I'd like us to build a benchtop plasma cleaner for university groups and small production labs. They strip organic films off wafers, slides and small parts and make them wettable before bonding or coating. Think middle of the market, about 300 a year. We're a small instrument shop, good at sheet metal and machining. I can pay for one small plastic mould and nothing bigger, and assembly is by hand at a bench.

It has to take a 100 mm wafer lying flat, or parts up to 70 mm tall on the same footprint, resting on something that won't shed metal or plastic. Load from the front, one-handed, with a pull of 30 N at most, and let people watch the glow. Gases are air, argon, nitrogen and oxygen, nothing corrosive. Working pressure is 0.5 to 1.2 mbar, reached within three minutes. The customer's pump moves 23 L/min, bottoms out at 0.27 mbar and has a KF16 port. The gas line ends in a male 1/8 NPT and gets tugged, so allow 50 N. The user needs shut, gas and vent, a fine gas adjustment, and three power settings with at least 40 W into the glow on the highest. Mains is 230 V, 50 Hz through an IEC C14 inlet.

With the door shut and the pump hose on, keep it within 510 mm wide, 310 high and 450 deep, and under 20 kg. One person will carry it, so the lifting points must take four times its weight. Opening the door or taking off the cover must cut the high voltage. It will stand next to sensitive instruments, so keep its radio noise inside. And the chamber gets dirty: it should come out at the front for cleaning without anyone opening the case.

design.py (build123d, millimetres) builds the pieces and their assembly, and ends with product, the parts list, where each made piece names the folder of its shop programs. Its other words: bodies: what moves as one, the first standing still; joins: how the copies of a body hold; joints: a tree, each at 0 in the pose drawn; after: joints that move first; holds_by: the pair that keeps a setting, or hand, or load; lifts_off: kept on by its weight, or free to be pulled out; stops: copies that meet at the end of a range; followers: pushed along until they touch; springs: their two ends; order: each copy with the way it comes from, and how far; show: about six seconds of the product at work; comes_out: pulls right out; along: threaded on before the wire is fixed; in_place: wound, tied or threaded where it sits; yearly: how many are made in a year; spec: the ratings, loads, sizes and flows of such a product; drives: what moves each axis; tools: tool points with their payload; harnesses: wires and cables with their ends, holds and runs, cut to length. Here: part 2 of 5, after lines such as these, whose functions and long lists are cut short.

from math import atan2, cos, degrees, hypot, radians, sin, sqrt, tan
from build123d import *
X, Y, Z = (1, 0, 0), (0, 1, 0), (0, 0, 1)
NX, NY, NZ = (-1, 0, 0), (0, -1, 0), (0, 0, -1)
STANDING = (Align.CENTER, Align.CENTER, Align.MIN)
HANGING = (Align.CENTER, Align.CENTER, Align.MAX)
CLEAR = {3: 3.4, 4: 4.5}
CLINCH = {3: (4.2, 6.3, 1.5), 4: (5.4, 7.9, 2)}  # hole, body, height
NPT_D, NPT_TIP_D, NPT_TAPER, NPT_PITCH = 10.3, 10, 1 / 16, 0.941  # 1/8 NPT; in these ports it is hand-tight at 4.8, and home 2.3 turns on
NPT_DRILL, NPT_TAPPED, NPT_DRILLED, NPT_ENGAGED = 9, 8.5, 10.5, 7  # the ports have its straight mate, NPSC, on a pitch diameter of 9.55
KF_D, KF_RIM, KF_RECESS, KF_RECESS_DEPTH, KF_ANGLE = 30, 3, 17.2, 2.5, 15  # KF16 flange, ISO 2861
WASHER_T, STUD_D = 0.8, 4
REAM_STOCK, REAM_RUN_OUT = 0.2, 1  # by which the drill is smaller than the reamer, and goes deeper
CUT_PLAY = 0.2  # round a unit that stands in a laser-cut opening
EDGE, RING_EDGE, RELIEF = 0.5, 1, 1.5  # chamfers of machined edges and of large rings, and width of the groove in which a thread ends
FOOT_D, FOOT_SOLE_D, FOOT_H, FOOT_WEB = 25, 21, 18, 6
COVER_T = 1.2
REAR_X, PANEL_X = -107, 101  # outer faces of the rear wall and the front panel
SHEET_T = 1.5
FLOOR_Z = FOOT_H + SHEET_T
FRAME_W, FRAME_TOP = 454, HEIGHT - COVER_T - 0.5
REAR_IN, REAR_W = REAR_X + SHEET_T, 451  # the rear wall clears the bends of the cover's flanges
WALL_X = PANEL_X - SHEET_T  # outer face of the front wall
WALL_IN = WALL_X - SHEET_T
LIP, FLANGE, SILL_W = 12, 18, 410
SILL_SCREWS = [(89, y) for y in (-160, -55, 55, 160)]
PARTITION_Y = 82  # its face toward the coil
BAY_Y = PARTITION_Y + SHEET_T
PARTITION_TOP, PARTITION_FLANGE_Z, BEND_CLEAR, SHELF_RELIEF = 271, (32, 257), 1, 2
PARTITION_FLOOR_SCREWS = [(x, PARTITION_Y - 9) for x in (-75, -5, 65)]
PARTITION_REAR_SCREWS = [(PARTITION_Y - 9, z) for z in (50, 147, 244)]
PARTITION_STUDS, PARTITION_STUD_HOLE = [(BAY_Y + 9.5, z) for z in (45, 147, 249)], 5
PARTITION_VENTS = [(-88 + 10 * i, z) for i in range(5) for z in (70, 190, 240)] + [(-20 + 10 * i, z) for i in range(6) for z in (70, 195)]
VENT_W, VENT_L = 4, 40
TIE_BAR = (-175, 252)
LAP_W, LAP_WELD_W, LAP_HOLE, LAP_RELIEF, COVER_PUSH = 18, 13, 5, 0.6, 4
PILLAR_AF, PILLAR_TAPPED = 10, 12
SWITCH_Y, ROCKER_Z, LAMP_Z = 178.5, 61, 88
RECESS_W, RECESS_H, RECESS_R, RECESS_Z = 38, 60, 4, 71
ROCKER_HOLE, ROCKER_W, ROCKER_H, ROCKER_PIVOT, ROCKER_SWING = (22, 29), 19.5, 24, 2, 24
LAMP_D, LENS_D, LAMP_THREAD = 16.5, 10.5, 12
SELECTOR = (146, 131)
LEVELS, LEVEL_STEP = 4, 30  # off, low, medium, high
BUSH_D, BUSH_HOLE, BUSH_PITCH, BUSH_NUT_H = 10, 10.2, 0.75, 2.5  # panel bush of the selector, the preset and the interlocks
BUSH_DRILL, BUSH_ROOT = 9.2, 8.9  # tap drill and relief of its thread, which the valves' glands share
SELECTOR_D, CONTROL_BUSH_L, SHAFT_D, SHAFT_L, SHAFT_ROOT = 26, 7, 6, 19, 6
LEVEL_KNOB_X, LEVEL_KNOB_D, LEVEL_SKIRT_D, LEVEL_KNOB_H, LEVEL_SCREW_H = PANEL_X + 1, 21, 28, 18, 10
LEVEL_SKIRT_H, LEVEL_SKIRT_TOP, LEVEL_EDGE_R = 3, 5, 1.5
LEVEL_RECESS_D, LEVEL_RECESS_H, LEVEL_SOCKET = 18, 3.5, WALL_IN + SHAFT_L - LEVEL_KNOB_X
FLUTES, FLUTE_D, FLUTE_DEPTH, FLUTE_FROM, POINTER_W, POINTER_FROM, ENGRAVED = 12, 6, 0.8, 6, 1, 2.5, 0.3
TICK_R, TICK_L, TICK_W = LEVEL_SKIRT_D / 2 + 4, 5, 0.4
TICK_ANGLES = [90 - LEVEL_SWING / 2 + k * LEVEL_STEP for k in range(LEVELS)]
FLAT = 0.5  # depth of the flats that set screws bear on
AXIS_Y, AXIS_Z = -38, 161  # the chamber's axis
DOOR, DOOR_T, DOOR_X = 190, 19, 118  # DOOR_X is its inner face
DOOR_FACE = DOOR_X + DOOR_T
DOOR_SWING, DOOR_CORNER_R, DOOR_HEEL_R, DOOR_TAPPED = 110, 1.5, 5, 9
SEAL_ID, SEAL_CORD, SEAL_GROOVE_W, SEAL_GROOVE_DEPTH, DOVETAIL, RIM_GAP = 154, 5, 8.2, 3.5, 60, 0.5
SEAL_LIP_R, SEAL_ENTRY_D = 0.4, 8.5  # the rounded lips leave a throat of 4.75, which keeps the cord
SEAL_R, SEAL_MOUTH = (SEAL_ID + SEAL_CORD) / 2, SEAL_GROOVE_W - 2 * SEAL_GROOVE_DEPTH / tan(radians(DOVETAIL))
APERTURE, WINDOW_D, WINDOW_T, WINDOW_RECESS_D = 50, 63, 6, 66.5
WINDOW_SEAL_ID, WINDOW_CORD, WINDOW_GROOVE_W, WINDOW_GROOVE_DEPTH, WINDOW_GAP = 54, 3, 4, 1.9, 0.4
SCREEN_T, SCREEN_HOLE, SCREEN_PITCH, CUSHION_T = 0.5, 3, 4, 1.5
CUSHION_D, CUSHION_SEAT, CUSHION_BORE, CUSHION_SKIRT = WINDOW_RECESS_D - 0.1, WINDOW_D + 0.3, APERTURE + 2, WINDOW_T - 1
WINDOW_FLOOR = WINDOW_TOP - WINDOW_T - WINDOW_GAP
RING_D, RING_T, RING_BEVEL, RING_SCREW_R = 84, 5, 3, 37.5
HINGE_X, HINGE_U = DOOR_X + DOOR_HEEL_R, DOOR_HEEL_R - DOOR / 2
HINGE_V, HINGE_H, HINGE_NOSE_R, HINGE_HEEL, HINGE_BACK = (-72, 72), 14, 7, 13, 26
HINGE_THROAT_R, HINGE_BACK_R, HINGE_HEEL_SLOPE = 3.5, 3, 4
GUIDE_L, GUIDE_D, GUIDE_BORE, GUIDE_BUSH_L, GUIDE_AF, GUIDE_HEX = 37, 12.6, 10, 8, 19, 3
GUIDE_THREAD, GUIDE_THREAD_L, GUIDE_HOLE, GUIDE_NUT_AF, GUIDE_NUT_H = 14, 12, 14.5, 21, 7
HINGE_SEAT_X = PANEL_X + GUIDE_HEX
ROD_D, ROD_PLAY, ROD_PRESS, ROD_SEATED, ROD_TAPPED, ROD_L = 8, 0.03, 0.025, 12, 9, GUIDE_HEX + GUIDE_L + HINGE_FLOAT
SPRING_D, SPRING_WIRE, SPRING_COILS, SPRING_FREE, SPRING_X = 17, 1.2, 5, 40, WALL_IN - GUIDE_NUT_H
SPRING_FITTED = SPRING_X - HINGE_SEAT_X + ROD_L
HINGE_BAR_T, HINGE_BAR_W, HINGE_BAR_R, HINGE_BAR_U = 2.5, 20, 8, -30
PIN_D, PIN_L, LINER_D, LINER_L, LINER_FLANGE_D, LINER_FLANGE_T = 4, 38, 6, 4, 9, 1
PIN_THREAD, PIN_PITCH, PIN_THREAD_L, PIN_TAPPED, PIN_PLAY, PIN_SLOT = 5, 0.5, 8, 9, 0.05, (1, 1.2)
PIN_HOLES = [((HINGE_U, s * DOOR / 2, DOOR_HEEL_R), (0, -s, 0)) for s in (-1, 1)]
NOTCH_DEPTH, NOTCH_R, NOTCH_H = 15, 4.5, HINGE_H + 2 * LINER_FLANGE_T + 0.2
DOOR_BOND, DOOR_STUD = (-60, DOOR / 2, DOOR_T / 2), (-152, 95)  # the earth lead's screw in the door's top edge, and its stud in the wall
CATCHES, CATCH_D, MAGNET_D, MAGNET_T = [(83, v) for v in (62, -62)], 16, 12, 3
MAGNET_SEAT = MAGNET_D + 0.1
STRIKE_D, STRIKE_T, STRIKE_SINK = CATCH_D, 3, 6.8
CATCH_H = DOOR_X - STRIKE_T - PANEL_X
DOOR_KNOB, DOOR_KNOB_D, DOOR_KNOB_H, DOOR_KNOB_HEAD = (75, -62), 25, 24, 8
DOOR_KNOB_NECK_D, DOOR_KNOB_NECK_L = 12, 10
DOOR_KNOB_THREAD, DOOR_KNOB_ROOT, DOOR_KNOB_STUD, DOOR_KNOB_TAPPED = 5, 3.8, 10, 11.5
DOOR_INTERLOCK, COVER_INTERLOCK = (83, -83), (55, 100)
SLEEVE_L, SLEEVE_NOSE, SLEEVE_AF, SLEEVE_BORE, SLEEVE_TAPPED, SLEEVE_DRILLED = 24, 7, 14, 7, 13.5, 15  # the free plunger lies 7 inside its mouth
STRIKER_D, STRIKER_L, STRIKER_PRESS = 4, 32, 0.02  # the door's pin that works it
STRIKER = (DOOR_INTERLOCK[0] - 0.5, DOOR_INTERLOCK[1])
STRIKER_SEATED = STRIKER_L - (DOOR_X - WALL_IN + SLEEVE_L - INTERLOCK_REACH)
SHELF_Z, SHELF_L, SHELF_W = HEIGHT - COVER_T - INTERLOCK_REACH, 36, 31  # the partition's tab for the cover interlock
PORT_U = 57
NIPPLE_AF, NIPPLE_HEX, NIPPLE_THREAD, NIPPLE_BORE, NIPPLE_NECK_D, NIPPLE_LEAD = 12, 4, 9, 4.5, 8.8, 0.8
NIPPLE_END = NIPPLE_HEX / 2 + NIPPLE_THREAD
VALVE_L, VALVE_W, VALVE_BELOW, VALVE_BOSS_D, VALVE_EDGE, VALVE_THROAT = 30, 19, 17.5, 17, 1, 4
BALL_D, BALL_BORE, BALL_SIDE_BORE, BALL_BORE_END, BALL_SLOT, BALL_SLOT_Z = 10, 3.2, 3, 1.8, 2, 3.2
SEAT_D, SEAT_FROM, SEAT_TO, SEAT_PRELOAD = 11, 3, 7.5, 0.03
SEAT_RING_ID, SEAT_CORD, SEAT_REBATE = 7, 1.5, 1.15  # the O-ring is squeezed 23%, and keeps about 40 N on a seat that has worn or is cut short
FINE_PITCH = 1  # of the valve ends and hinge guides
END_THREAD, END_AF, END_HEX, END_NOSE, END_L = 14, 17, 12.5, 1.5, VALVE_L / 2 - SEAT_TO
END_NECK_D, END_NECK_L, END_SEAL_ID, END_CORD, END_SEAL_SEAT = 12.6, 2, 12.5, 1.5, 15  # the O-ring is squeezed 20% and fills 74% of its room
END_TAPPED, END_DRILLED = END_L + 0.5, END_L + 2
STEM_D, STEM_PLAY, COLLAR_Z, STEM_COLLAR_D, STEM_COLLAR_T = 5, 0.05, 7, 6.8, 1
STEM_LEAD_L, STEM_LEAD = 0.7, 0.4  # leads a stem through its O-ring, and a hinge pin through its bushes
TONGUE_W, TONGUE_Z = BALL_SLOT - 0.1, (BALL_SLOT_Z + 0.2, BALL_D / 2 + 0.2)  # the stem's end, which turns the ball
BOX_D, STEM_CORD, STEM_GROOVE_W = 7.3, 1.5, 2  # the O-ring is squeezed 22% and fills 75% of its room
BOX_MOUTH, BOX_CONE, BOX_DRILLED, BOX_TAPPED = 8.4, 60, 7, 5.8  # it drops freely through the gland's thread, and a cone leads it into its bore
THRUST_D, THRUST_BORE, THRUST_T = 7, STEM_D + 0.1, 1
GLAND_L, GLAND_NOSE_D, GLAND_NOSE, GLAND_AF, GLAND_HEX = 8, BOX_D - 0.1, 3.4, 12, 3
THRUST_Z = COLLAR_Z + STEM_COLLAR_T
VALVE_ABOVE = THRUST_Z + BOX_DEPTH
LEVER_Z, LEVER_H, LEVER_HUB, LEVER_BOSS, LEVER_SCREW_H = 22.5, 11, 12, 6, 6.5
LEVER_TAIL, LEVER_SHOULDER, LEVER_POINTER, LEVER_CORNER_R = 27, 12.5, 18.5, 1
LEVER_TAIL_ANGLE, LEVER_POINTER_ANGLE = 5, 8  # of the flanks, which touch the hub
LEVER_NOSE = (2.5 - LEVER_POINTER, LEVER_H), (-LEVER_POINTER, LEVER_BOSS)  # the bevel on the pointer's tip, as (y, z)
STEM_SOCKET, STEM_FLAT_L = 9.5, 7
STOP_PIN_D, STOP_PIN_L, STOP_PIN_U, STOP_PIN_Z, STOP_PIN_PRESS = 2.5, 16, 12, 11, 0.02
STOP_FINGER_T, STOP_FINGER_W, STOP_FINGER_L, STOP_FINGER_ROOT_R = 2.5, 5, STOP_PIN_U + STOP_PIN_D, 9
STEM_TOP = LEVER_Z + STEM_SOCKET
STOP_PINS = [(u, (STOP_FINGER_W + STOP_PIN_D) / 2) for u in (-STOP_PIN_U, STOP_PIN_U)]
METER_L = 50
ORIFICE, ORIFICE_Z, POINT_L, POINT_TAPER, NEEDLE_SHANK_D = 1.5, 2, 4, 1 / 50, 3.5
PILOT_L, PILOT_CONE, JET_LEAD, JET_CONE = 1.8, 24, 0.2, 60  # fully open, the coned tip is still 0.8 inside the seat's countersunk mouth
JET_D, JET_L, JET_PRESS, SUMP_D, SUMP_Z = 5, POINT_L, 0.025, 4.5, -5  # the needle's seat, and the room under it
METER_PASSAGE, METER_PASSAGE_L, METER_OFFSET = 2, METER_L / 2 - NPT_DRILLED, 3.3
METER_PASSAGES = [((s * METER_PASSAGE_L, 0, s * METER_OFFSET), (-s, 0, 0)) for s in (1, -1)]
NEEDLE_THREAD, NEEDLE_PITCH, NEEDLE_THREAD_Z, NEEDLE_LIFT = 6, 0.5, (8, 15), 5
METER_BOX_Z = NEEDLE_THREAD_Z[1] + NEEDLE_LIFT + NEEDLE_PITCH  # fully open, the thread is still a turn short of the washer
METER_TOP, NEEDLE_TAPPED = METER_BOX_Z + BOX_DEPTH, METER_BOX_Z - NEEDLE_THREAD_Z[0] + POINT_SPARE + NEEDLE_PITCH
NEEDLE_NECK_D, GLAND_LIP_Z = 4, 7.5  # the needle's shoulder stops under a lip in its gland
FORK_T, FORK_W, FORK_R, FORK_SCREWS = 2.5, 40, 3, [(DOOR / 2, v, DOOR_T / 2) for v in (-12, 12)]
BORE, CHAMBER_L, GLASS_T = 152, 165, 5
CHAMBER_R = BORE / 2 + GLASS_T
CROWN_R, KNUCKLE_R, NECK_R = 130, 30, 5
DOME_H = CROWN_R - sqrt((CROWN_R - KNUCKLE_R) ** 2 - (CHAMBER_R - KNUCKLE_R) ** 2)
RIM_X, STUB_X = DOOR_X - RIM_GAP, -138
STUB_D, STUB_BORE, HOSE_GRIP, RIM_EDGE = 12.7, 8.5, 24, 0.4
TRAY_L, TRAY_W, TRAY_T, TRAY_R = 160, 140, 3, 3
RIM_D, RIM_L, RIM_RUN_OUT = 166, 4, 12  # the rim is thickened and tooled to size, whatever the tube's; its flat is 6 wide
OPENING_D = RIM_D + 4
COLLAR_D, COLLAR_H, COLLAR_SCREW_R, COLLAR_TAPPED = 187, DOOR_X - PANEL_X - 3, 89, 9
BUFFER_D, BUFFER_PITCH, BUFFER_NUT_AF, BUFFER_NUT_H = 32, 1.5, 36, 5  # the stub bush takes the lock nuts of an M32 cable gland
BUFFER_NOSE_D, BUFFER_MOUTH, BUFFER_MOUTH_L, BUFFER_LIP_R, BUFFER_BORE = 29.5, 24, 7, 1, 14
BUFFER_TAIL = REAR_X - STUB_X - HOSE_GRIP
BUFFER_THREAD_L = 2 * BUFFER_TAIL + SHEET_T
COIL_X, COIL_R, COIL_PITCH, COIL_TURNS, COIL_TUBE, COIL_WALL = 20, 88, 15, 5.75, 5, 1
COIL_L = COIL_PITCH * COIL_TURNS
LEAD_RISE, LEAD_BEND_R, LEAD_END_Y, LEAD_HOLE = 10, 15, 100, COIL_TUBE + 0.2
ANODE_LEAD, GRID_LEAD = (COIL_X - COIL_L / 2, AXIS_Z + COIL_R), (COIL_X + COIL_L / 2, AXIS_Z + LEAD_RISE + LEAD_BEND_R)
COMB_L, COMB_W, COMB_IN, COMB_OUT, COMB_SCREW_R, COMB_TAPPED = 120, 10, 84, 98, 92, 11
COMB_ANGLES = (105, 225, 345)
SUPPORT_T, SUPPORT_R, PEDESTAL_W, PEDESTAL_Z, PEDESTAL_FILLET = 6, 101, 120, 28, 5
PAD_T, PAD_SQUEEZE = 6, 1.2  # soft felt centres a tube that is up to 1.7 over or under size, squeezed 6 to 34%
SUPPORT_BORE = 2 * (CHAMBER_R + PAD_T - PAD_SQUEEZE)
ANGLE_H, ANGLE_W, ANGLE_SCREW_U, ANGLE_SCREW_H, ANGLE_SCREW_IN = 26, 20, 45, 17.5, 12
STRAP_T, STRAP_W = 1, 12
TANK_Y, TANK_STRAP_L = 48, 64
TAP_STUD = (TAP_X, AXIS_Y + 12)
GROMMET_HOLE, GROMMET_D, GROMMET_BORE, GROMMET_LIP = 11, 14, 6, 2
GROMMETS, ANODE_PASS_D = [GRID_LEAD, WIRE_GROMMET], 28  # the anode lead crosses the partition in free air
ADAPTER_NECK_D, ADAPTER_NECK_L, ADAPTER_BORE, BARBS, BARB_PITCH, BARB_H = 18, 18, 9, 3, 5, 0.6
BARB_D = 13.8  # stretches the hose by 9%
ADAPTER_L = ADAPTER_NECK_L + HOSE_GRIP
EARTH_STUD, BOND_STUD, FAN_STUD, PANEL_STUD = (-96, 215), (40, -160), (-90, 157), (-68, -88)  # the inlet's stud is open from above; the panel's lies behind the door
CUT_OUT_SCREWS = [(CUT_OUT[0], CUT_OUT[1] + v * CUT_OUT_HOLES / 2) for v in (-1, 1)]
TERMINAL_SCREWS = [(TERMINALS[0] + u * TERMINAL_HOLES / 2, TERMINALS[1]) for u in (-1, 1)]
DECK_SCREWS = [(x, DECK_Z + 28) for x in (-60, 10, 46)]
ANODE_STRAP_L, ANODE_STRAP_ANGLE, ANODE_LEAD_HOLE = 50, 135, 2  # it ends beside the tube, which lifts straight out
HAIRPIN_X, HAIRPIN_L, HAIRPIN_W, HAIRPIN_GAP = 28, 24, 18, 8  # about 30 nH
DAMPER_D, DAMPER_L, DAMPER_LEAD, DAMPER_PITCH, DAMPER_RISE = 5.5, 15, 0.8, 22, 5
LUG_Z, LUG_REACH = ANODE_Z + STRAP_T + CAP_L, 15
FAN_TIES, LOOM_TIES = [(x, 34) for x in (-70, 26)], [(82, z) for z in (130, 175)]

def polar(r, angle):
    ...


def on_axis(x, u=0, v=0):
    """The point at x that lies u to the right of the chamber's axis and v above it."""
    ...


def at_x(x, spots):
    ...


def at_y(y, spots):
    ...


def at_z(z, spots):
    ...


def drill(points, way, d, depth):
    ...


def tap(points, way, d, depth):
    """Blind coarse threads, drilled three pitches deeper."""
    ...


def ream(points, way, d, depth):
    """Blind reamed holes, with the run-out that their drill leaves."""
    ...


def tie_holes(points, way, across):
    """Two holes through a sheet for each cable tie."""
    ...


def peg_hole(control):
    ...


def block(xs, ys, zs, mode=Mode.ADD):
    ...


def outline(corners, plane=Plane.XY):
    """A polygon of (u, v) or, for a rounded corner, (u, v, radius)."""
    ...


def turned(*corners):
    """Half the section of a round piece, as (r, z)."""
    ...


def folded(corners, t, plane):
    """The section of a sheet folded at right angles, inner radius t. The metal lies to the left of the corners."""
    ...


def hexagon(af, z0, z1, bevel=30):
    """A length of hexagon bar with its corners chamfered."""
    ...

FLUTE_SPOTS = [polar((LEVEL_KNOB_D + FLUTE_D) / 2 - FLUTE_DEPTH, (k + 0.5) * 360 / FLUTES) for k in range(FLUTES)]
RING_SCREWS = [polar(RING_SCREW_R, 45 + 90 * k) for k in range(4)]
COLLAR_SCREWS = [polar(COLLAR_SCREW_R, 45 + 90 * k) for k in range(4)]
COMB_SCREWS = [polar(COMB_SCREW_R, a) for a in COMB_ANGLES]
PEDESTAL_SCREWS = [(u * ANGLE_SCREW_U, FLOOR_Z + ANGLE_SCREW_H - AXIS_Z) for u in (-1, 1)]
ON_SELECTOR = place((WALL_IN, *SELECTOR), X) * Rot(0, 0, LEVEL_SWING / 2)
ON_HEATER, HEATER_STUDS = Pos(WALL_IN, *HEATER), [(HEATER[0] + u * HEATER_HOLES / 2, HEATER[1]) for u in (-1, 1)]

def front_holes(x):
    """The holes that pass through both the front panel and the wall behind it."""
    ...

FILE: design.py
def make_front_wall():
    section = [(WALL_X - FLANGE, FLOOR_Z), (WALL_X, FLOOR_Z), (WALL_X, FRAME_TOP)]
    with BuildPart() as wall:
        extrude(folded(section, SHEET_T, Plane.XZ), FRAME_W / 2, both=True)
        fillet(wall.edges().filter_by(Axis.X).group_by(Axis.Z)[-1], COVER_T)
        for side in (-1, 1):  # the sill ends short of the cover's brackets
            block((WALL_X - FLANGE, WALL_X), (side * SILL_W / 2, side * FRAME_W / 2), (FLOOR_Z, FLOOR_Z + 2 * SHEET_T + 0.5), Mode.SUBTRACT)
        front_holes(WALL_IN)
        peg_hole(ON_SELECTOR)
        drill([on_axis(WALL_IN, *PANEL_STUD)], X, CLEAR[4], SHEET_T)
        with BuildSketch(Plane.YZ.offset(WALL_IN)):
            with Locations((SWITCH_Y, ROCKER_Z)):
                Rectangle(*ROCKER_HOLE)
            with Locations((SWITCH_Y, LAMP_Z)):
                Circle(LAMP_THREAD / 2 + CUT_PLAY)
        extrude(amount=SHEET_T, mode=Mode.SUBTRACT)
        drill([*at_x(WALL_IN, [*PARTITION_STUDS, TIE_BAR, *HEATER_STUDS]), on_axis(WALL_IN, *DOOR_STUD)], X, STUD_D, SHEET_T)
        drill(at_z(FLOOR_Z, SILL_SCREWS), Z, CLINCH[4][0], SHEET_T)
    return wall.part


def make_front_panel():
    with BuildPart() as panel:
        with BuildSketch(Plane.YZ.offset(WALL_X)):
            with Locations((0, (FOOT_H + FRAME_TOP) / 2)):
                RectangleRounded(FRAME_W, FRAME_TOP - FOOT_H, 1)
            with Locations((SWITCH_Y, RECESS_Z)):
                RectangleRounded(RECESS_W, RECESS_H, RECESS_R, mode=Mode.SUBTRACT)
        extrude(amount=SHEET_T)
        front_holes(WALL_X)
        drill([on_axis(WALL_X, *PANEL_STUD)], X, STUD_D, SHEET_T)
        drill([on_axis(WALL_X, *DOOR_STUD)], X, CLEAR[4], SHEET_T)
        with BuildSketch(Plane.YZ.offset(PANEL_X)):  # a tick for each place of the selector
            with Locations(SELECTOR):
                with PolarLocations(TICK_R, LEVELS, TICK_ANGLES[0], LEVELS * LEVEL_STEP):
                    Rectangle(TICK_L, TICK_W)
        extrude(amount=-ENGRAVED, mode=Mode.SUBTRACT)
    return panel.part


def make_partition():
    """The RF screen between coil bay and power bay; it also ties base, rear and front together."""
    low, high = PARTITION_FLANGE_Z
    bend = 2 * SHEET_T
    sides = [(REAR_IN, BAY_Y - FLANGE), (REAR_IN, BAY_Y), (WALL_IN - SHEET_T, BAY_Y), (WALL_IN - SHEET_T, PARTITION_Y + FLANGE)]
    rear, front = REAR_IN + bend + BEND_CLEAR, WALL_IN - FLANGE
    shelf = (COVER_INTERLOCK[0] - SHELF_L / 2, COVER_INTERLOCK[0] + SHELF_L / 2)
    with BuildPart() as partition:
        extrude(folded(sides[::-1], SHEET_T, Plane.XY.offset(low)), high - low)
        extrude(folded([(BAY_Y - FLANGE, FLOOR_Z), (BAY_Y, FLOOR_Z), (BAY_Y, low)], SHEET_T, Plane.YZ.offset(rear)), front - rear)
        block((rear, WALL_IN - bend - COVER_PUSH), (PARTITION_Y, BAY_Y), (high, PARTITION_TOP))
        block((shelf[0] - SHELF_RELIEF, shelf[1] + SHELF_RELIEF), (PARTITION_Y, BAY_Y), (SHELF_Z - bend, PARTITION_TOP), Mode.SUBTRACT)
        extrude(folded([(BAY_Y, SHELF_Z - 2 * bend), (BAY_Y, SHELF_Z), (PARTITION_Y + SHELF_W, SHELF_Z)], SHEET_T, Plane.YZ.offset(shelf[0])), SHELF_L)
        with BuildSketch(Plane.XZ.offset(-BAY_Y)):
            with Locations(*PARTITION_VENTS):
                SlotOverall(VENT_L, VENT_W, rotation=90)
        extrude(amount=SHEET_T, mode=Mode.SUBTRACT)
        drill(at_y(PARTITION_Y, GROMMETS), Y, GROMMET_HOLE, SHEET_T)
        drill(at_y(PARTITION_Y, [ANODE_LEAD]), Y, ANODE_PASS_D, SHEET_T)
        tie_holes(at_y(PARTITION_Y, FAN_TIES), Y, Z)
        tie_holes(at_y(PARTITION_Y, LOOM_TIES), Y, X)
        drill(at_y(PARTITION_Y, DECK_SCREWS), Y, CLINCH[4][0], SHEET_T)
        drill(at_y(PARTITION_Y, TERMINAL_SCREWS + CUT_OUT_SCREWS), Y, CLINCH[3][0], SHEET_T)
        drill(at_z(FLOOR_Z, PARTITION_FLOOR_SCREWS), Z, CLINCH[4][0], SHEET_T)
        drill(at_x(REAR_IN, PARTITION_REAR_SCREWS), X, CLINCH[4][0], SHEET_T)
        drill(at_x(WALL_IN, PARTITION_STUDS), NX, PARTITION_STUD_HOLE, SHEET_T)
        drill([(*COVER_INTERLOCK, SHELF_Z)], Z, BUSH_HOLE, SHEET_T)
    return partition.part


def spacer_bar(length):
    with BuildPart() as bar:
        add(hexagon(PILLAR_AF, 0, length))
        tap([(0, 0, 0)], Z, 4, PILLAR_TAPPED)
        tap([(0, 0, length)], NZ, 4, PILLAR_TAPPED)
    return bar.part


def make_tie_bar():
    return spacer_bar(WALL_IN - REAR_IN)


def make_level_knob():
    """The pointer line runs along +y, opposite the set screw."""
    r, skirt = LEVEL_KNOB_D / 2, LEVEL_SKIRT_D / 2
    with BuildPart() as knob:
        revolve(turned((0, 0), (skirt, 0), (skirt, LEVEL_SKIRT_H), (r, LEVEL_SKIRT_TOP), (r, LEVEL_KNOB_H, LEVEL_EDGE_R), (0, LEVEL_KNOB_H)), Axis.Z)
        drill(at_z(FLUTE_FROM, FLUTE_SPOTS), Z, FLUTE_D, LEVEL_KNOB_H)
        drill([(0, 0, 0)], Z, LEVEL_RECESS_D, LEVEL_RECESS_H)
        drill([(0, 0, 0)], Z, SHAFT_D, LEVEL_SOCKET)
        drill([(0, 0, LEVEL_SCREW_H)], NY, 3, r)
        with BuildSketch(Plane.XY.offset(LEVEL_KNOB_H)):
            SlotCenterPoint((0, r), (0, POINTER_FROM), POINTER_W)
        extrude(amount=-ENGRAVED, mode=Mode.SUBTRACT)
    return knob.part


# ================================================================ chamber and coil
def chamber_profile(inset, stub_r):
    """The glass's outer or inner face from rim to stub: (r, z), and for an arc also a point on it."""
    crown, knuckle, neck = CROWN_R - inset, KNUCKLE_R - inset, NECK_R + inset
    centre = CHAMBER_L + DOME_H - CROWN_R
    turn = degrees(atan2(CHAMBER_L - centre, CHAMBER_R - KNUCKLE_R))
    neck_z = centre + sqrt((crown + neck) ** 2 - (stub_r + neck) ** 2)
    end = degrees(atan2(neck_z - centre, stub_r + neck))

    def arc(r, z, radius, start, stop):
        return tuple(c + o for a in (stop, (start + stop) / 2) for c, o in zip((r, z), polar(radius, a)))

    rim = [(CHAMBER_R - inset, 0)] if inset else [(RIM_D / 2, 0), (RIM_D / 2, RIM_L), (CHAMBER_R, RIM_RUN_OUT)]
    return [*rim, (CHAMBER_R - inset, CHAMBER_L), arc(CHAMBER_R - KNUCKLE_R, CHAMBER_L, knuckle, 0, turn),
            arc(0, centre, crown, turn, end), arc(stub_r + neck, neck_z, neck, end + 180, 180), (stub_r, RIM_X - STUB_X)]


def make_chamber():
    """The ground rim is z = 0; the dished end runs out into the pump stub."""
    faces = chamber_profile(0, STUB_D / 2), chamber_profile(GLASS_T, STUB_BORE / 2)
    with BuildPart() as chamber:
        with BuildSketch(Plane.XZ):
            with BuildLine():
                for face in faces:
                    for a, b in zip(face, face[1:]):
                        ThreePointArc(a[:2], b[2:], b[:2]) if len(b) == 4 else Line(a[:2], b)
                for k in (0, -1):
                    Line(faces[0][k], faces[1][k])
            make_face()
        revolve(axis=Axis.Z)
        chamfer(chamber.faces().sort_by(Axis.Z)[0].edges(), RIM_EDGE)
    return chamber.part


def make_tray():
    with BuildPart() as tray:
        with BuildSketch():
            RectangleRounded(TRAY_L, TRAY_W, TRAY_R)
        extrude(amount=TRAY_T)
    return tray.part


def make_chamber_support():
    with BuildPart() as support:
        with BuildSketch() as plate:
            Circle(SUPPORT_R)
            Rectangle(PEDESTAL_W, AXIS_Z - PEDESTAL_Z, align=(Align.CENTER, Align.MAX))
            fillet(plate.vertices().filter_by(lambda v: v.Y < -1), PEDESTAL_FILLET)
            Circle(SUPPORT_BORE / 2, mode=Mode.SUBTRACT)
        extrude(amount=SUPPORT_T)
        drill(at_z(0, COMB_SCREWS), Z, CLEAR[3], SUPPORT_T)
        drill(at_z(0, PEDESTAL_SCREWS), Z, CLEAR[4], SUPPORT_T)
    return support.part


def plain_ring(outside, bore, height):
    with BuildPart() as ring:
        with BuildSketch():
            Circle(outside / 2)
            Circle(bore / 2, mode=Mode.SUBTRACT)
        extrude(amount=height)
    return ring.part


def make_support_pad():
    return plain_ring(SUPPORT_BORE, SUPPORT_BORE - 2 * PAD_T, SUPPORT_T)


def make_support_angle():
    with BuildPart() as angle:
        extrude(folded([(0, ANGLE_H), (0, 0), (ANGLE_W, 0)], SHEET_T, Plane.XZ), PEDESTAL_W / 2, both=True)
        for y in (-ANGLE_SCREW_U, ANGLE_SCREW_U):
            drill([(0, y, ANGLE_SCREW_H)], X, CLINCH[4][0], SHEET_T)
            drill([(ANGLE_SCREW_IN, y, 0)], Z, CLINCH[4][0], SHEET_T)
    return angle.part


def make_collar():
    """Guards the glass between panel and door, and narrows the gap through which RF could leak."""
    with BuildPart() as collar:
        add(plain_ring(COLLAR_D, OPENING_D, COLLAR_H))
        chamfer(collar.edges().group_by(Axis.Z)[-1], RING_EDGE)
        tap(at_z(0, COLLAR_SCREWS), Z, 3, COLLAR_TAPPED)
    return collar.part


def make_stub_bush():
    """Holds the chamber between its dome and the hose. Two nuts set it in the rear wall (z = 0) by 2 either way, to bring any chamber's rim to the seal."""
    r, nose, mouth, bore = BUFFER_D / 2, BUFFER_NOSE_D / 2, BUFFER_MOUTH / 2, BUFFER_BORE / 2
    crown = RIM_X - CHAMBER_L - DOME_H + CROWN_R - REAR_X
    tip = crown - sqrt((CROWN_R + BUFFER_LIP_R) ** 2 - (mouth + BUFFER_LIP_R) ** 2) + BUFFER_LIP_R
    tail, shoulder, floor = -BUFFER_TAIL, BUFFER_THREAD_L - BUFFER_TAIL, tip - BUFFER_MOUTH_L
    with BuildPart() as bush:
        revolve(turned((bore, tail), (r - EDGE, tail), (r, tail + EDGE), (r, shoulder), (nose, shoulder + r - nose), (nose, tip - EDGE), (nose - EDGE, tip),
                       (mouth, tip, BUFFER_LIP_R), (mouth, floor), (bore, floor)), Axis.Z)
    return bush.part


def make_coil():
    """Copper tube, wound right-handed about z; both leads point along +x."""
    reach, half, bend = LEAD_END_Y - AXIS_Y, COIL_L / 2, LEAD_BEND_R
    with BuildLine() as quarter:
        Helix(COIL_PITCH, COIL_PITCH / 4, COIL_R)
    with BuildPart() as turn:
        with BuildSketch(Plane.XZ):
            with Locations((COIL_R, 0)):
                Circle(COIL_TUBE / 2)
                Circle(COIL_TUBE / 2 - COIL_WALL, mode=Mode.SUBTRACT)
        sweep(path=quarter.line, is_frenet=True)
    with BuildPart() as coil:
        with Locations(*[Location((0, 0, k * COIL_PITCH / 4 - half), 90 * (k + 1)) for k in range(round(4 * COIL_TURNS))]):
            add(turn.part)
        extrude(coil.faces().filter_by(GeomType.PLANE).sort_by(Axis.Z)[0], reach, dir=X)
        extrude(coil.faces().filter_by(GeomType.PLANE).sort_by(Axis.Z)[-1], LEAD_RISE, dir=Y)
        revolve(coil.faces().filter_by(GeomType.PLANE).sort_by(Axis.Z)[-1], Axis((COIL_R + bend, LEAD_RISE, 0), NZ), 90)
        extrude(coil.faces().filter_by(GeomType.PLANE).sort_by(Axis.Z)[-1], reach - COIL_R - bend, dir=X)
    return coil.part


def comb(angle):
    """A strip along z with a notch for each turn that passes it; x is the coil's radius."""
    first = (angle - 90) / 360 * COIL_PITCH - COIL_L / 2
    with BuildPart() as strip:
        with BuildSketch(Plane.XZ):
            with Locations(((COMB_IN + COMB_OUT) / 2 - COMB_SCREW_R, 0)):
                Rectangle(COMB_OUT - COMB_IN, COMB_L)
            with Locations(*[(COMB_IN - COMB_SCREW_R, first + k * COIL_PITCH) for k in range(round(COIL_TURNS))]):
                SlotOverall(2 * (COIL_R - COMB_IN) + COIL_TUBE, COIL_TUBE + 0.3, mode=Mode.SUBTRACT)
        extrude(amount=COMB_W / 2, both=True)
        tap([(0, 0, -COMB_L / 2)], Z, 3, COMB_TAPPED)
        tap([(0, 0, COMB_L / 2)], NZ, 3, COMB_TAPPED)
    return strip.part


def make_end_comb():
    return comb(COMB_ANGLES[0])


def make_middle_comb():
    return comb(COMB_ANGLES[1])


def make_tank_strap():
    with BuildPart() as strap:
        with BuildSketch():
            SlotCenterPoint((TANK_STRAP_L / 2, 0), (0, 0), STRAP_W)
        extrude(amount=STRAP_T)
        drill([(0, 0, 0)], Z, CLEAR[4], STRAP_T)
        drill([(TANK_STRAP_L, 0, 0)], Z, LEAD_HOLE, STRAP_T)
    return strap.part


def make_anode_strap():
    """From the choke to the flexible lead of the tube's cap. The hairpin, bridged by a resistor, damps VHF parasitics."""
    with BuildPart() as strap:
        with BuildSketch() as blank:
            SlotCenterPoint((ANODE_STRAP_L / 2, 0), (0, 0), STRAP_W)
            with Locations((HAIRPIN_X, 0)):
                SlotCenterToCenter(2 * HAIRPIN_L, HAIRPIN_W, rotation=90)
                SlotCenterToCenter(2 * HAIRPIN_L, HAIRPIN_GAP, rotation=90, mode=Mode.SUBTRACT)
            split(bisect_by=Plane.XZ.offset(STRAP_W / 2), keep=Keep.BOTTOM)
            corners = [(HAIRPIN_X + s * w / 2, v * STRAP_W / 2) for s in (-1, 1) for w, v in ((HAIRPIN_W, 1), (HAIRPIN_GAP, -1))]
            fillet([blank.vertices().sort_by_distance(corner)[0] for corner in corners], 2)
        extrude(amount=STRAP_T)
        drill([(0, 0, 0)], Z, CLEAR[4], STRAP_T)
        drill([(ANODE_STRAP_L, 0, 0)], Z, ANODE_LEAD_HOLE, STRAP_T)
        drill([(HAIRPIN_X + s * DAMPER_PITCH / 2, 0, 0) for s in (-1, 1)], Z, DAMPER_LEAD + 0.2, STRAP_T)
    return strap.part


def make_coil_lug():
    """From the top of the blocking capacitor down to the coil's anode lead."""
    drop = ANODE_LEAD[1] - LUG_Z
    with BuildPart() as lug:
        extrude(folded([(STRAP_W / 2, STRAP_T), (-LUG_REACH, STRAP_T), (-LUG_REACH, drop - STRAP_W / 2)], STRAP_T, Plane.YZ), STRAP_W / 2, both=True)
        drill([(0, 0, 0)], Z, CLEAR[4], STRAP_T)
        drill([(0, -LUG_REACH, drop)], Y, LEAD_HOLE, STRAP_T)
    return lug.part


def make_tap_strap():
    """Earths the coil's tap: the turn is soldered into its fork."""
    top, reach = AXIS_Z - COIL_R - FLOOR_Z, TAP_STUD[1] - AXIS_Y
    with BuildPart() as strap:
        extrude(folded([(-STRAP_T / 2, top + 2), (-STRAP_T / 2, 0), (reach + 7, 0)], STRAP_T, Plane.YZ), STRAP_W / 2, both=True)
        with BuildSketch(Plane.XZ):
            with Locations((0, top + 2)):
                SlotCenterToCenter(4, LEAD_HOLE, rotation=90)
        extrude(amount=STRAP_T, both=True, mode=Mode.SUBTRACT)
        drill([(0, reach, 0)], Z, CLEAR[4], STRAP_T)
    return strap.part


def make_pump_adapter():
    """KF16 flange at z = 0, tail for the hose toward -z."""
    neck, tail = ADAPTER_NECK_D / 2, BARB_D / 2
    cone = KF_RIM + (KF_D / 2 - neck) * tan(radians(KF_ANGLE))
    barb = ((tail - BARB_H, 0), (tail - BARB_H, 1), (tail, BARB_PITCH - 1), (tail, BARB_PITCH))
    barbs = [(r, z + k * BARB_PITCH - ADAPTER_L) for k in range(BARBS) for r, z in barb]
    with BuildPart() as adapter:
        revolve(turned((0, -ADAPTER_L), *barbs[:-1], (tail, -ADAPTER_NECK_L), (neck - EDGE, -ADAPTER_NECK_L), (neck, EDGE - ADAPTER_NECK_L),
                       (neck, -cone, 1), (KF_D / 2, -KF_RIM), (KF_D / 2, 0), (0, 0)), Axis.Z)
        drill([(0, 0, 0)], NZ, KF_RECESS, KF_RECESS_DEPTH)
        drill([(0, 0, 0)], NZ, ADAPTER_BORE, ADAPTER_L)
    return adapter.part

# ================================================================ door; x is right, y up and z out of the front
def make_door():
    left = -DOOR / 2
    flank = [(SEAL_GROOVE_W, -1), (SEAL_GROOVE_W, 0), (SEAL_MOUTH / 2, 0, SEAL_LIP_R), (SEAL_GROOVE_W / 2, SEAL_GROOVE_DEPTH)]
    with BuildPart() as door:
        with BuildSketch():
            RectangleRounded(DOOR, DOOR, DOOR_CORNER_R)
            with Locations(*[(left, v) for v in HINGE_V]):
                RectangleRounded(2 * NOTCH_DEPTH, NOTCH_H, NOTCH_R, mode=Mode.SUBTRACT)
        extrude(amount=DOOR_T)
        chamfer(door.edges().group_by(Axis.Z)[-1], EDGE)
        # The hinge edge is rounded to swing clear of the glass
        extrude(outline([(left, 0, DOOR_HEEL_R), (DOOR, 0), (DOOR, DOOR), (left, DOOR)], Plane.XZ), DOOR, both=True, mode=Mode.INTERSECT)
        # Both rings stand proud of their grooves, so that glass never bears on metal
        revolve(turned(*[(SEAL_R + side * u, *rest) for side in (1, -1) for u, *rest in flank[::side]]), Axis.Z, mode=Mode.SUBTRACT)
        drill([(0, SEAL_R, 0)], Z, SEAL_ENTRY_D, SEAL_GROOVE_DEPTH)  # lets the dovetail cutter in, and vents the groove
        with Locations((0, SEAL_R)):
            Cone(SEAL_ENTRY_D / 2 + EDGE, SEAL_ENTRY_D / 2, EDGE, align=STANDING, mode=Mode.SUBTRACT)
        with Locations((0, 0, WINDOW_FLOOR - WINDOW_GROOVE_DEPTH)):
            add(plain_ring(WINDOW_SEAL_ID + 2 * WINDOW_GROOVE_W, WINDOW_SEAL_ID, WINDOW_GROOVE_DEPTH), mode=Mode.SUBTRACT)
        drill([(0, 0, 0)], Z, APERTURE, DOOR_T)
        drill([(0, 0, WINDOW_FLOOR)], Z, WINDOW_RECESS_D, DOOR_T)
        tap(at_z(DOOR_T, RING_SCREWS), NZ, 3, DOOR_TAPPED)
        drill([(PORT_U, 0, DOOR_T)], NZ, NPT_D, NPT_TAPPED)  # gas port, 1/8 NPT
        drill([(PORT_U, 0, DOOR_T)], NZ, NPT_DRILL, DOOR_T)
        tap([(*DOOR_KNOB, DOOR_T)], NZ, DOOR_KNOB_THREAD, DOOR_KNOB_TAPPED)
        tap(at_z(0, CATCHES), Z, 3, DOOR_TAPPED)
        ream([(*STRIKER, 0)], Z, STRIKER_D - STRIKER_PRESS, STRIKER_SEATED)
        tap([DOOR_BOND], NY, 4, DOOR_TAPPED)
        tap(FORK_SCREWS, NX, 4, DOOR_TAPPED)
        for point, way in PIN_HOLES:
            drill([point], way, PIN_THREAD, PIN_TAPPED)
            drill([point], way, PIN_THREAD - PIN_PITCH, PIN_TAPPED + 3 * PIN_PITCH)
            drill([point], way, PIN_D, PIN_L)
    return door.part


def make_window():
    with BuildPart() as window:
        Cylinder(WINDOW_D / 2, WINDOW_T, align=STANDING)
    return window.part


def make_window_cushion():
    """Centres the pane and keeps it off the metal; the pane's face lies at z = 0."""
    lip, pane, outer, skirt = CUSHION_BORE / 2, CUSHION_SEAT / 2, CUSHION_D / 2, -CUSHION_SKIRT
    with BuildPart() as cushion:
        revolve(turned((lip, 0), (pane, 0), (pane, skirt), (outer, skirt), (outer, CUSHION_T), (lip, CUSHION_T)), Axis.Z)
    return cushion.part


def make_window_screen():
    grid = [(SCREEN_PITCH * (i + j / 2), SCREEN_PITCH * j * sin(radians(60))) for i in range(-9, 10) for j in range(-7, 8)]
    with BuildPart() as screen:
        with BuildSketch():
            Circle(WINDOW_RECESS_D / 2 - CUT_PLAY)
            with Locations(*[p for p in grid if hypot(*p) < (APERTURE - SCREEN_HOLE) / 2]):
                Circle(SCREEN_HOLE / 2, mode=Mode.SUBTRACT)
        extrude(amount=SCREEN_T)
    return screen.part


def make_window_ring():
    with BuildPart() as ring:
        add(plain_ring(RING_D, APERTURE, RING_T))
        chamfer(ring.faces().sort_by(Axis.Z)[-1].outer_wire().edges(), RING_EDGE)
        chamfer(ring.faces().sort_by(Axis.Z)[-1].inner_wires().edges(), RING_BEVEL)
        drill(at_z(0, RING_SCREWS), Z, CLEAR[3], RING_T)
    return ring.part


def make_hinge_block():
    """The pin runs along z. The open door's face stops against the heel."""
    seat, nose, face = HINGE_SEAT_X - HINGE_X, HINGE_NOSE_R, DOOR_FACE - HINGE_X

    def opened(out, along):
        return tuple(Vector(out, along).rotate(Axis.Z, -DOOR_SWING))[:2]

    heel = opened(face, HINGE_HEEL)
    corners = [(seat, nose), (nose * tan(radians(DOOR_SWING / 2)), nose, nose), (*opened(face, nose), HINGE_THROAT_R), (*heel, EDGE),
               (heel[0] - HINGE_HEEL_SLOPE, -HINGE_BACK, HINGE_BACK_R), (seat, -HINGE_BACK)]
    with BuildPart() as hinge:
        extrude(outline(corners), HINGE_H / 2, both=True)
        drill([(0, 0, -HINGE_H / 2)], Z, LINER_D, HINGE_H)
        ream([(seat, 0, 0)], X, ROD_D, ROD_SEATED)
    return hinge.part


def make_hinge_pin():
    """Screws into the door's edge until its tip is tight on the hole's floor; it is then flush, at z = 0."""
    r, crest = (PIN_D - PIN_PLAY) / 2, PIN_THREAD / 2
    with BuildPart() as pin:
        revolve(turned((0, -PIN_L), (r - STEM_LEAD / 2, -PIN_L), (r, STEM_LEAD_L - PIN_L), (r, r - crest - PIN_THREAD_L), (crest, -PIN_THREAD_L),
                       (crest, -EDGE), (crest - EDGE, 0), (0, 0)), Axis.Z)
        Box(PIN_THREAD + EDGE, *PIN_SLOT, align=HANGING, mode=Mode.SUBTRACT)
    return pin.part


def make_hinge_rod(tight=(ROD_D + ROD_PRESS) / 2, free=(ROD_D - ROD_PLAY) / 2):
    """Pressed into a hinge block as far as z = 0; the rest slides in the guide's two bushes."""
    end = ROD_D / 2 - STEM_LEAD
    with BuildPart() as rod:
        revolve(turned((0, -ROD_SEATED), (end, -ROD_SEATED), (tight, STEM_LEAD_L - ROD_SEATED), (tight, 0), (free, 0),
                       (free, ROD_L - STEM_LEAD_L), (end, ROD_L), (0, ROD_L)), Axis.Z)
        tap([(0, 0, ROD_L)], NZ, 4, ROD_TAPPED)
    return rod.part


def make_hinge_guide():
    """Its hexagon lies on the panel at z = 0. It has play in the sheets, and its nut is drawn tight once the door hangs."""
    r, crest = GUIDE_D / 2, GUIDE_THREAD / 2
    with BuildPart() as guide:
        add(hexagon(GUIDE_AF, -GUIDE_HEX, 0, bevel=15))
        revolve(turned((0, 0), (r, 0), (r, RELIEF), (crest, RELIEF), (crest, GUIDE_THREAD_L), (r, GUIDE_THREAD_L + crest - r), (r, GUIDE_L), (0, GUIDE_L)), Axis.Z)
        drill([(0, 0, GUIDE_L)], NZ, GUIDE_BORE, GUIDE_L + GUIDE_HEX)
    return guide.part


def make_hinge_spring():
    return plain_ring(SPRING_D, SPRING_D - 2 * SPRING_WIRE, SPRING_FITTED)


def make_hinge_bar():
    """Ties the ends of both rods together, round the coil. It seats their springs, and ends the float on the guides."""
    half = HINGE_BAR_W / 2
    with BuildPart() as bar:
        with BuildSketch() as blank:
            with Locations((half, 0)):
                Rectangle(HINGE_BAR_W - HINGE_BAR_U, 2 * (HINGE_V[1] + half), align=(Align.MAX, Align.CENTER))
                Rectangle(-HINGE_BAR_U, 2 * (HINGE_V[1] - half), align=(Align.MAX, Align.CENTER), mode=Mode.SUBTRACT)
            fillet(blank.vertices(), HINGE_BAR_R)
        extrude(amount=HINGE_BAR_T)
        drill([(0, v, 0) for v in HINGE_V], Z, CLEAR[4], HINGE_BAR_T)
    return bar.part


def make_interlock_sleeve():
    """Holds the door's switch so far behind the wall (z = 0) that only the door's pin reaches its plunger."""
    r, root = BUSH_D / 2, BUSH_ROOT / 2
    with BuildPart() as sleeve:
        add(hexagon(SLEEVE_AF, -SLEEVE_L, 0))
        revolve(turned((0, 0), (root, 0), (root, RELIEF), (r, RELIEF), (r, SLEEVE_NOSE - EDGE), (r - EDGE, SLEEVE_NOSE), (0, SLEEVE_NOSE)), Axis.Z)
        for d, depth in ((SLEEVE_BORE, SLEEVE_L + SLEEVE_NOSE), (BUSH_DRILL, SLEEVE_DRILLED), (BUSH_D, SLEEVE_TAPPED)):
            drill([(0, 0, -SLEEVE_L)], Z, d, depth)
    return sleeve.part


def make_catch_post():
    with BuildPart() as post:
        Cylinder(CATCH_D / 2, CATCH_H, align=STANDING)
        chamfer(post.edges().filter_by(GeomType.CIRCLE), EDGE)
        drill([(0, 0, CATCH_H)], NZ, MAGNET_SEAT, MAGNET_T)
        drill([(0, 0, 0)], Z, 4, CATCH_H)
    return post.part


def make_strike():
    r, hole, sink = STRIKE_D / 2, CLEAR[3] / 2, STRIKE_SINK / 2
    with BuildPart() as strike:
        revolve(turned((hole, 0), (r, 0), (r, STRIKE_T - EDGE), (r - EDGE, STRIKE_T), (sink, STRIKE_T), (hole, STRIKE_T - sink + hole)), Axis.Z)
    return strike.part


def make_door_knob():
    r, h, stud = DOOR_KNOB_D / 2, DOOR_KNOB_H, -DOOR_KNOB_STUD
    crest, root, neck = DOOR_KNOB_THREAD / 2, DOOR_KNOB_ROOT / 2, DOOR_KNOB_NECK_D / 2
    with BuildPart() as knob:
        revolve(turned((0, 0), (neck, 0), (neck, DOOR_KNOB_NECK_L, 4), (r, h - DOOR_KNOB_HEAD, 2), (r, h, 3), (0, h)), Axis.Z)
        revolve(turned((0, stud), (crest - EDGE, stud), (crest, stud + EDGE), (crest, -RELIEF), (root, -RELIEF), (root, 0), (0, 0)), Axis.Z)
    return knob.part


# ================================================================ valves; the ports lie along x and the stem along z
def pipe_port(point, way):
    """Takes a male 1/8 NPT with PTFE tape."""
    drill([point], way, NPT_D, NPT_TAPPED)
    drill([point], way, NPT_DRILL, NPT_DRILLED)


def stuffing_box(floor, top):
    """The reamed bore for thrust washer and O-ring, its lead-in, and above them the wider thread for the gland."""
    ream([(0, 0, top)], NZ, BOX_D, top - floor - REAM_RUN_OUT)
    drill([(0, 0, top)], NZ, BUSH_DRILL, BOX_DRILLED)
    drill([(0, 0, top)], NZ, BUSH_D, BOX_TAPPED)
    with Locations((0, 0, top - BOX_DRILLED)):
        Cone(BOX_D / 2, BOX_MOUTH / 2, (BOX_MOUTH - BOX_D) / 2 / tan(radians(BOX_CONE / 2)), align=HANGING, mode=Mode.SUBTRACT)


def valve_block(length, top):
    """A length of bar along x, chamfered round both ends."""
    with BuildPart() as bar:
        block((-length / 2, length / 2), (-VALVE_W / 2, VALVE_W / 2), (-VALVE_W / 2, top))
        chamfer(bar.edges().filter_by(Plane.YZ), VALVE_EDGE)
    return bar.part


def stem_flat(d, top):
    """The flat on -x that a handle's set screw bears on."""
    block((-d, FLAT - d / 2), (-d, d), (top - STEM_FLAT_L, top), Mode.SUBTRACT)


def make_nipple():
    """Male 1/8 NPT at both ends."""
    r, root, half, end = NPT_D / 2, NIPPLE_NECK_D / 2, NIPPLE_HEX / 2, NIPPLE_END
    tip, cone = NPT_TIP_D / 2, (NPT_D - NPT_TIP_D) / NPT_TAPER
    with BuildPart() as nipple:
        revolve(turned((0, 0), (root, 0), (root, half + RELIEF), (r, half + RELIEF), (r, end - cone),
                       (tip, end - NIPPLE_LEAD), (tip - NIPPLE_LEAD, end), (0, end)), Axis.Z)
        mirror(about=Plane.XY)
        add(hexagon(NIPPLE_AF, -half, half))
        drill([(0, 0, -end)], Z, NIPPLE_BORE, 2 * end)
    return nipple.part


def make_valve_body():
    half = VALVE_L / 2
    with BuildPart() as body:
        add(valve_block(VALVE_L, VALVE_ABOVE))
        Cylinder(VALVE_BOSS_D / 2, VALVE_BELOW, align=HANGING)
        drill([(-half, 0, 0)], X, SEAT_D, VALVE_L)
        for point, way in (((-half, 0, 0), X), ((half, 0, 0), NX)):
            drill([point], way, END_SEAL_SEAT, END_NECK_L)
            drill([point], way, END_THREAD, END_TAPPED)
            drill([point], way, END_THREAD - FINE_PITCH, END_DRILLED)
        pipe_port((0, 0, -VALVE_BELOW), Z)
        drill([(0, 0, 0)], NZ, VALVE_THROAT, VALVE_BELOW)
        drill([(0, 0, 0)], Z, STEM_D, VALVE_ABOVE)
        stuffing_box(COLLAR_Z, VALVE_ABOVE)
        ream(at_z(VALVE_ABOVE, STOP_PINS), NZ, STOP_PIN_D - STOP_PIN_PRESS, VALVE_ABOVE - STOP_PIN_Z)
    return body.part


def make_valve_ball():
    """An L passage from below to -y, where the lever points."""
    with BuildPart() as ball:
        Sphere(BALL_D / 2)
        drill([(0, 0, BALL_BORE_END)], NZ, BALL_BORE, BALL_D)
        drill([(0, 0, 0)], NY, BALL_SIDE_BORE, BALL_D)
        block((-BALL_D, BALL_D), (-BALL_SLOT / 2, BALL_SLOT / 2), (BALL_SLOT_Z, BALL_D), Mode.SUBTRACT)
    return ball.part


def make_valve_seat():
    """The origin is the ball's centre."""
    with BuildPart() as seat:
        with Locations((0, 0, SEAT_FROM)):
            add(plain_ring(SEAT_D, NIPPLE_BORE, SEAT_TO - SEAT_FROM))
        with Locations((0, 0, SEAT_TO - SEAT_REBATE)):
            add(plain_ring(SEAT_D, SEAT_RING_ID, SEAT_REBATE), mode=Mode.SUBTRACT)
        Sphere(BALL_D / 2 - SEAT_PRELOAD, mode=Mode.SUBTRACT)
    return seat.part


def make_valve_end():
    """Presses a seat on the ball. Its shoulder is z = 0, and the neck under it carries the body's O-ring."""
    r, neck, nose, tip = END_THREAD / 2, END_NECK_D / 2, SEAT_D / 2, -END_L
    with BuildPart() as end:
        add(hexagon(END_AF, 0, END_HEX))
        revolve(turned((0, tip), (nose, tip), (r, tip + END_NOSE), (r, -END_NECK_L), (neck, -END_NECK_L), (neck, 0), (0, 0)), Axis.Z)
        pipe_port((0, 0, END_HEX), NZ)
        drill([(0, 0, tip)], Z, NIPPLE_BORE, END_HEX - tip)
    return end.part


def make_valve_stem():
    r, foot, collar = (STEM_D - STEM_PLAY) / 2, TONGUE_Z[0], STEM_COLLAR_D / 2
    with BuildPart() as stem:
        revolve(turned((0, foot), (r, foot), (r, COLLAR_Z), (collar, COLLAR_Z), (collar, THRUST_Z), (r, THRUST_Z),
                       (r, STEM_TOP - STEM_LEAD_L), (r - STEM_LEAD, STEM_TOP), (0, STEM_TOP)), Axis.Z)
        for side in (-1, 1):
            block((-STEM_D, STEM_D), (side * TONGUE_W / 2, side * STEM_D), TONGUE_Z, Mode.SUBTRACT)
        stem_flat(STEM_D, STEM_TOP)
    return stem.part


def make_thrust_washer():
    """Lies under the stem's O-ring, and keeps it off the turning collar or thread."""
    return plain_ring(THRUST_D, THRUST_BORE, THRUST_T)


def make_gland(bore=STEM_D):
    """Guides the stem and closes the O-ring's room. It is screwed home on its hexagon."""
    r, root, nose = BUSH_D / 2, BUSH_ROOT / 2, GLAND_NOSE_D / 2
    with BuildPart() as gland:
        revolve(turned((0, 0), (nose, 0), (nose, GLAND_NOSE - r + nose), (r, GLAND_NOSE), (r, GLAND_L - RELIEF), (root, GLAND_L - RELIEF), (root, GLAND_L), (0, GLAND_L)), Axis.Z)
        add(hexagon(GLAND_AF, GLAND_L, GLAND_L + GLAND_HEX))
        drill([(0, 0, 0)], Z, bore, GLAND_L + GLAND_HEX)
    return gland.part


def make_needle_gland():
    """Its lip is the needle's open stop."""
    with BuildPart() as gland:
        add(make_gland(NEEDLE_NECK_D))
        drill([(0, 0, 0)], Z, THRUST_BORE, GLAND_LIP_Z)
    return gland.part


def lever_outline():
    """The long grip runs along +y, the pointer along -y."""
    hub = LEVER_HUB / 2

    def flank(angle, y):
        return hub / cos(radians(angle)) - y * tan(radians(angle)), y

    waist = polar(hub / cos(radians(LEVER_TAIL_ANGLE + LEVER_POINTER_ANGLE) / 2), (LEVER_TAIL_ANGLE - LEVER_POINTER_ANGLE) / 2)
    right = [(*flank(-LEVER_POINTER_ANGLE, -LEVER_SHOULDER), hub), (*waist, hub), (*flank(LEVER_TAIL_ANGLE, LEVER_TAIL), LEVER_CORNER_R)]
    return outline([(0, -LEVER_POINTER, LEVER_CORNER_R), *right, *[(-x, y, radius) for x, y, radius in right[::-1]]], Plane.XY.offset(LEVER_BOSS))


def make_valve_lever():
    """Its boss lifts grip and pointer over the stop pins. The finger under the pointer meets them, so the hand's force passes the stem by."""
    hub = LEVER_HUB / 2
    with BuildPart() as lever:
        extrude(lever_outline(), LEVER_H - LEVER_BOSS)
        Cylinder(hub, LEVER_BOSS, rotation=(0, 0, 90), align=STANDING)
        with BuildSketch() as finger:
            Circle(hub)
            RectangleRounded(STOP_FINGER_W, STOP_FINGER_L, LEVER_CORNER_R, align=(Align.CENTER, Align.MAX))
            fillet(finger.vertices().filter_by(lambda v: -hub < v.Y < -1), STOP_FINGER_ROOT_R)
        extrude(amount=STOP_FINGER_T)
        extrude(outline([*LEVER_NOSE, (-LEVER_POINTER, LEVER_H)], Plane.YZ), hub, both=True, mode=Mode.SUBTRACT)
        drill([(0, 0, 0)], Z, STEM_D, STEM_SOCKET)
        drill([(0, 0, LEVER_SCREW_H)], NX, 3, hub)
    return lever.part


def make_metering_body():
    """Gas enters at +x above the orifice and leaves at -x below it, so the stem's seal is off the vacuum side."""
    with BuildPart() as body:
        add(valve_block(METER_L, VALVE_W / 2))
        Cylinder(VALVE_BOSS_D / 2, METER_TOP, align=STANDING)
        pipe_port((METER_L / 2, 0, 0), NX)
        pipe_port((-METER_L / 2, 0, 0), X)
        for point, way in METER_PASSAGES:
            drill([point], way, METER_PASSAGE, METER_PASSAGE_L)
        drill([(0, 0, SUMP_Z)], Z, SUMP_D, METER_TOP)
        drill([(0, 0, ORIFICE_Z)], NZ, JET_D, JET_L)
        drill([(0, 0, ORIFICE_Z)], Z, NEEDLE_THREAD - NEEDLE_PITCH, METER_TOP)
        drill([(0, 0, METER_BOX_Z)], NZ, NEEDLE_THREAD, NEEDLE_TAPPED)
        stuffing_box(METER_BOX_Z, METER_TOP)
    return body.part


def taper_at(rise):
    """The radius of point and seat, so far above the seat's top."""
    return (ORIFICE + rise * POINT_TAPER) / 2


def make_needle_seat():
    """Pressed into the body down to a shoulder. Its bore has the needle's taper, and the wide end lies at z = 0."""
    r, bore = (JET_D + JET_PRESS) / 2, taper_at(-JET_LEAD)
    with BuildPart() as seat:
        revolve(turned((bore, -JET_LEAD), (bore + JET_LEAD * tan(radians(JET_CONE / 2)), 0), (r, 0), (r, 0.3 - JET_L), (r - 0.1, -JET_L), (taper_at(-JET_L), -JET_L)), Axis.Z)
    return seat.part
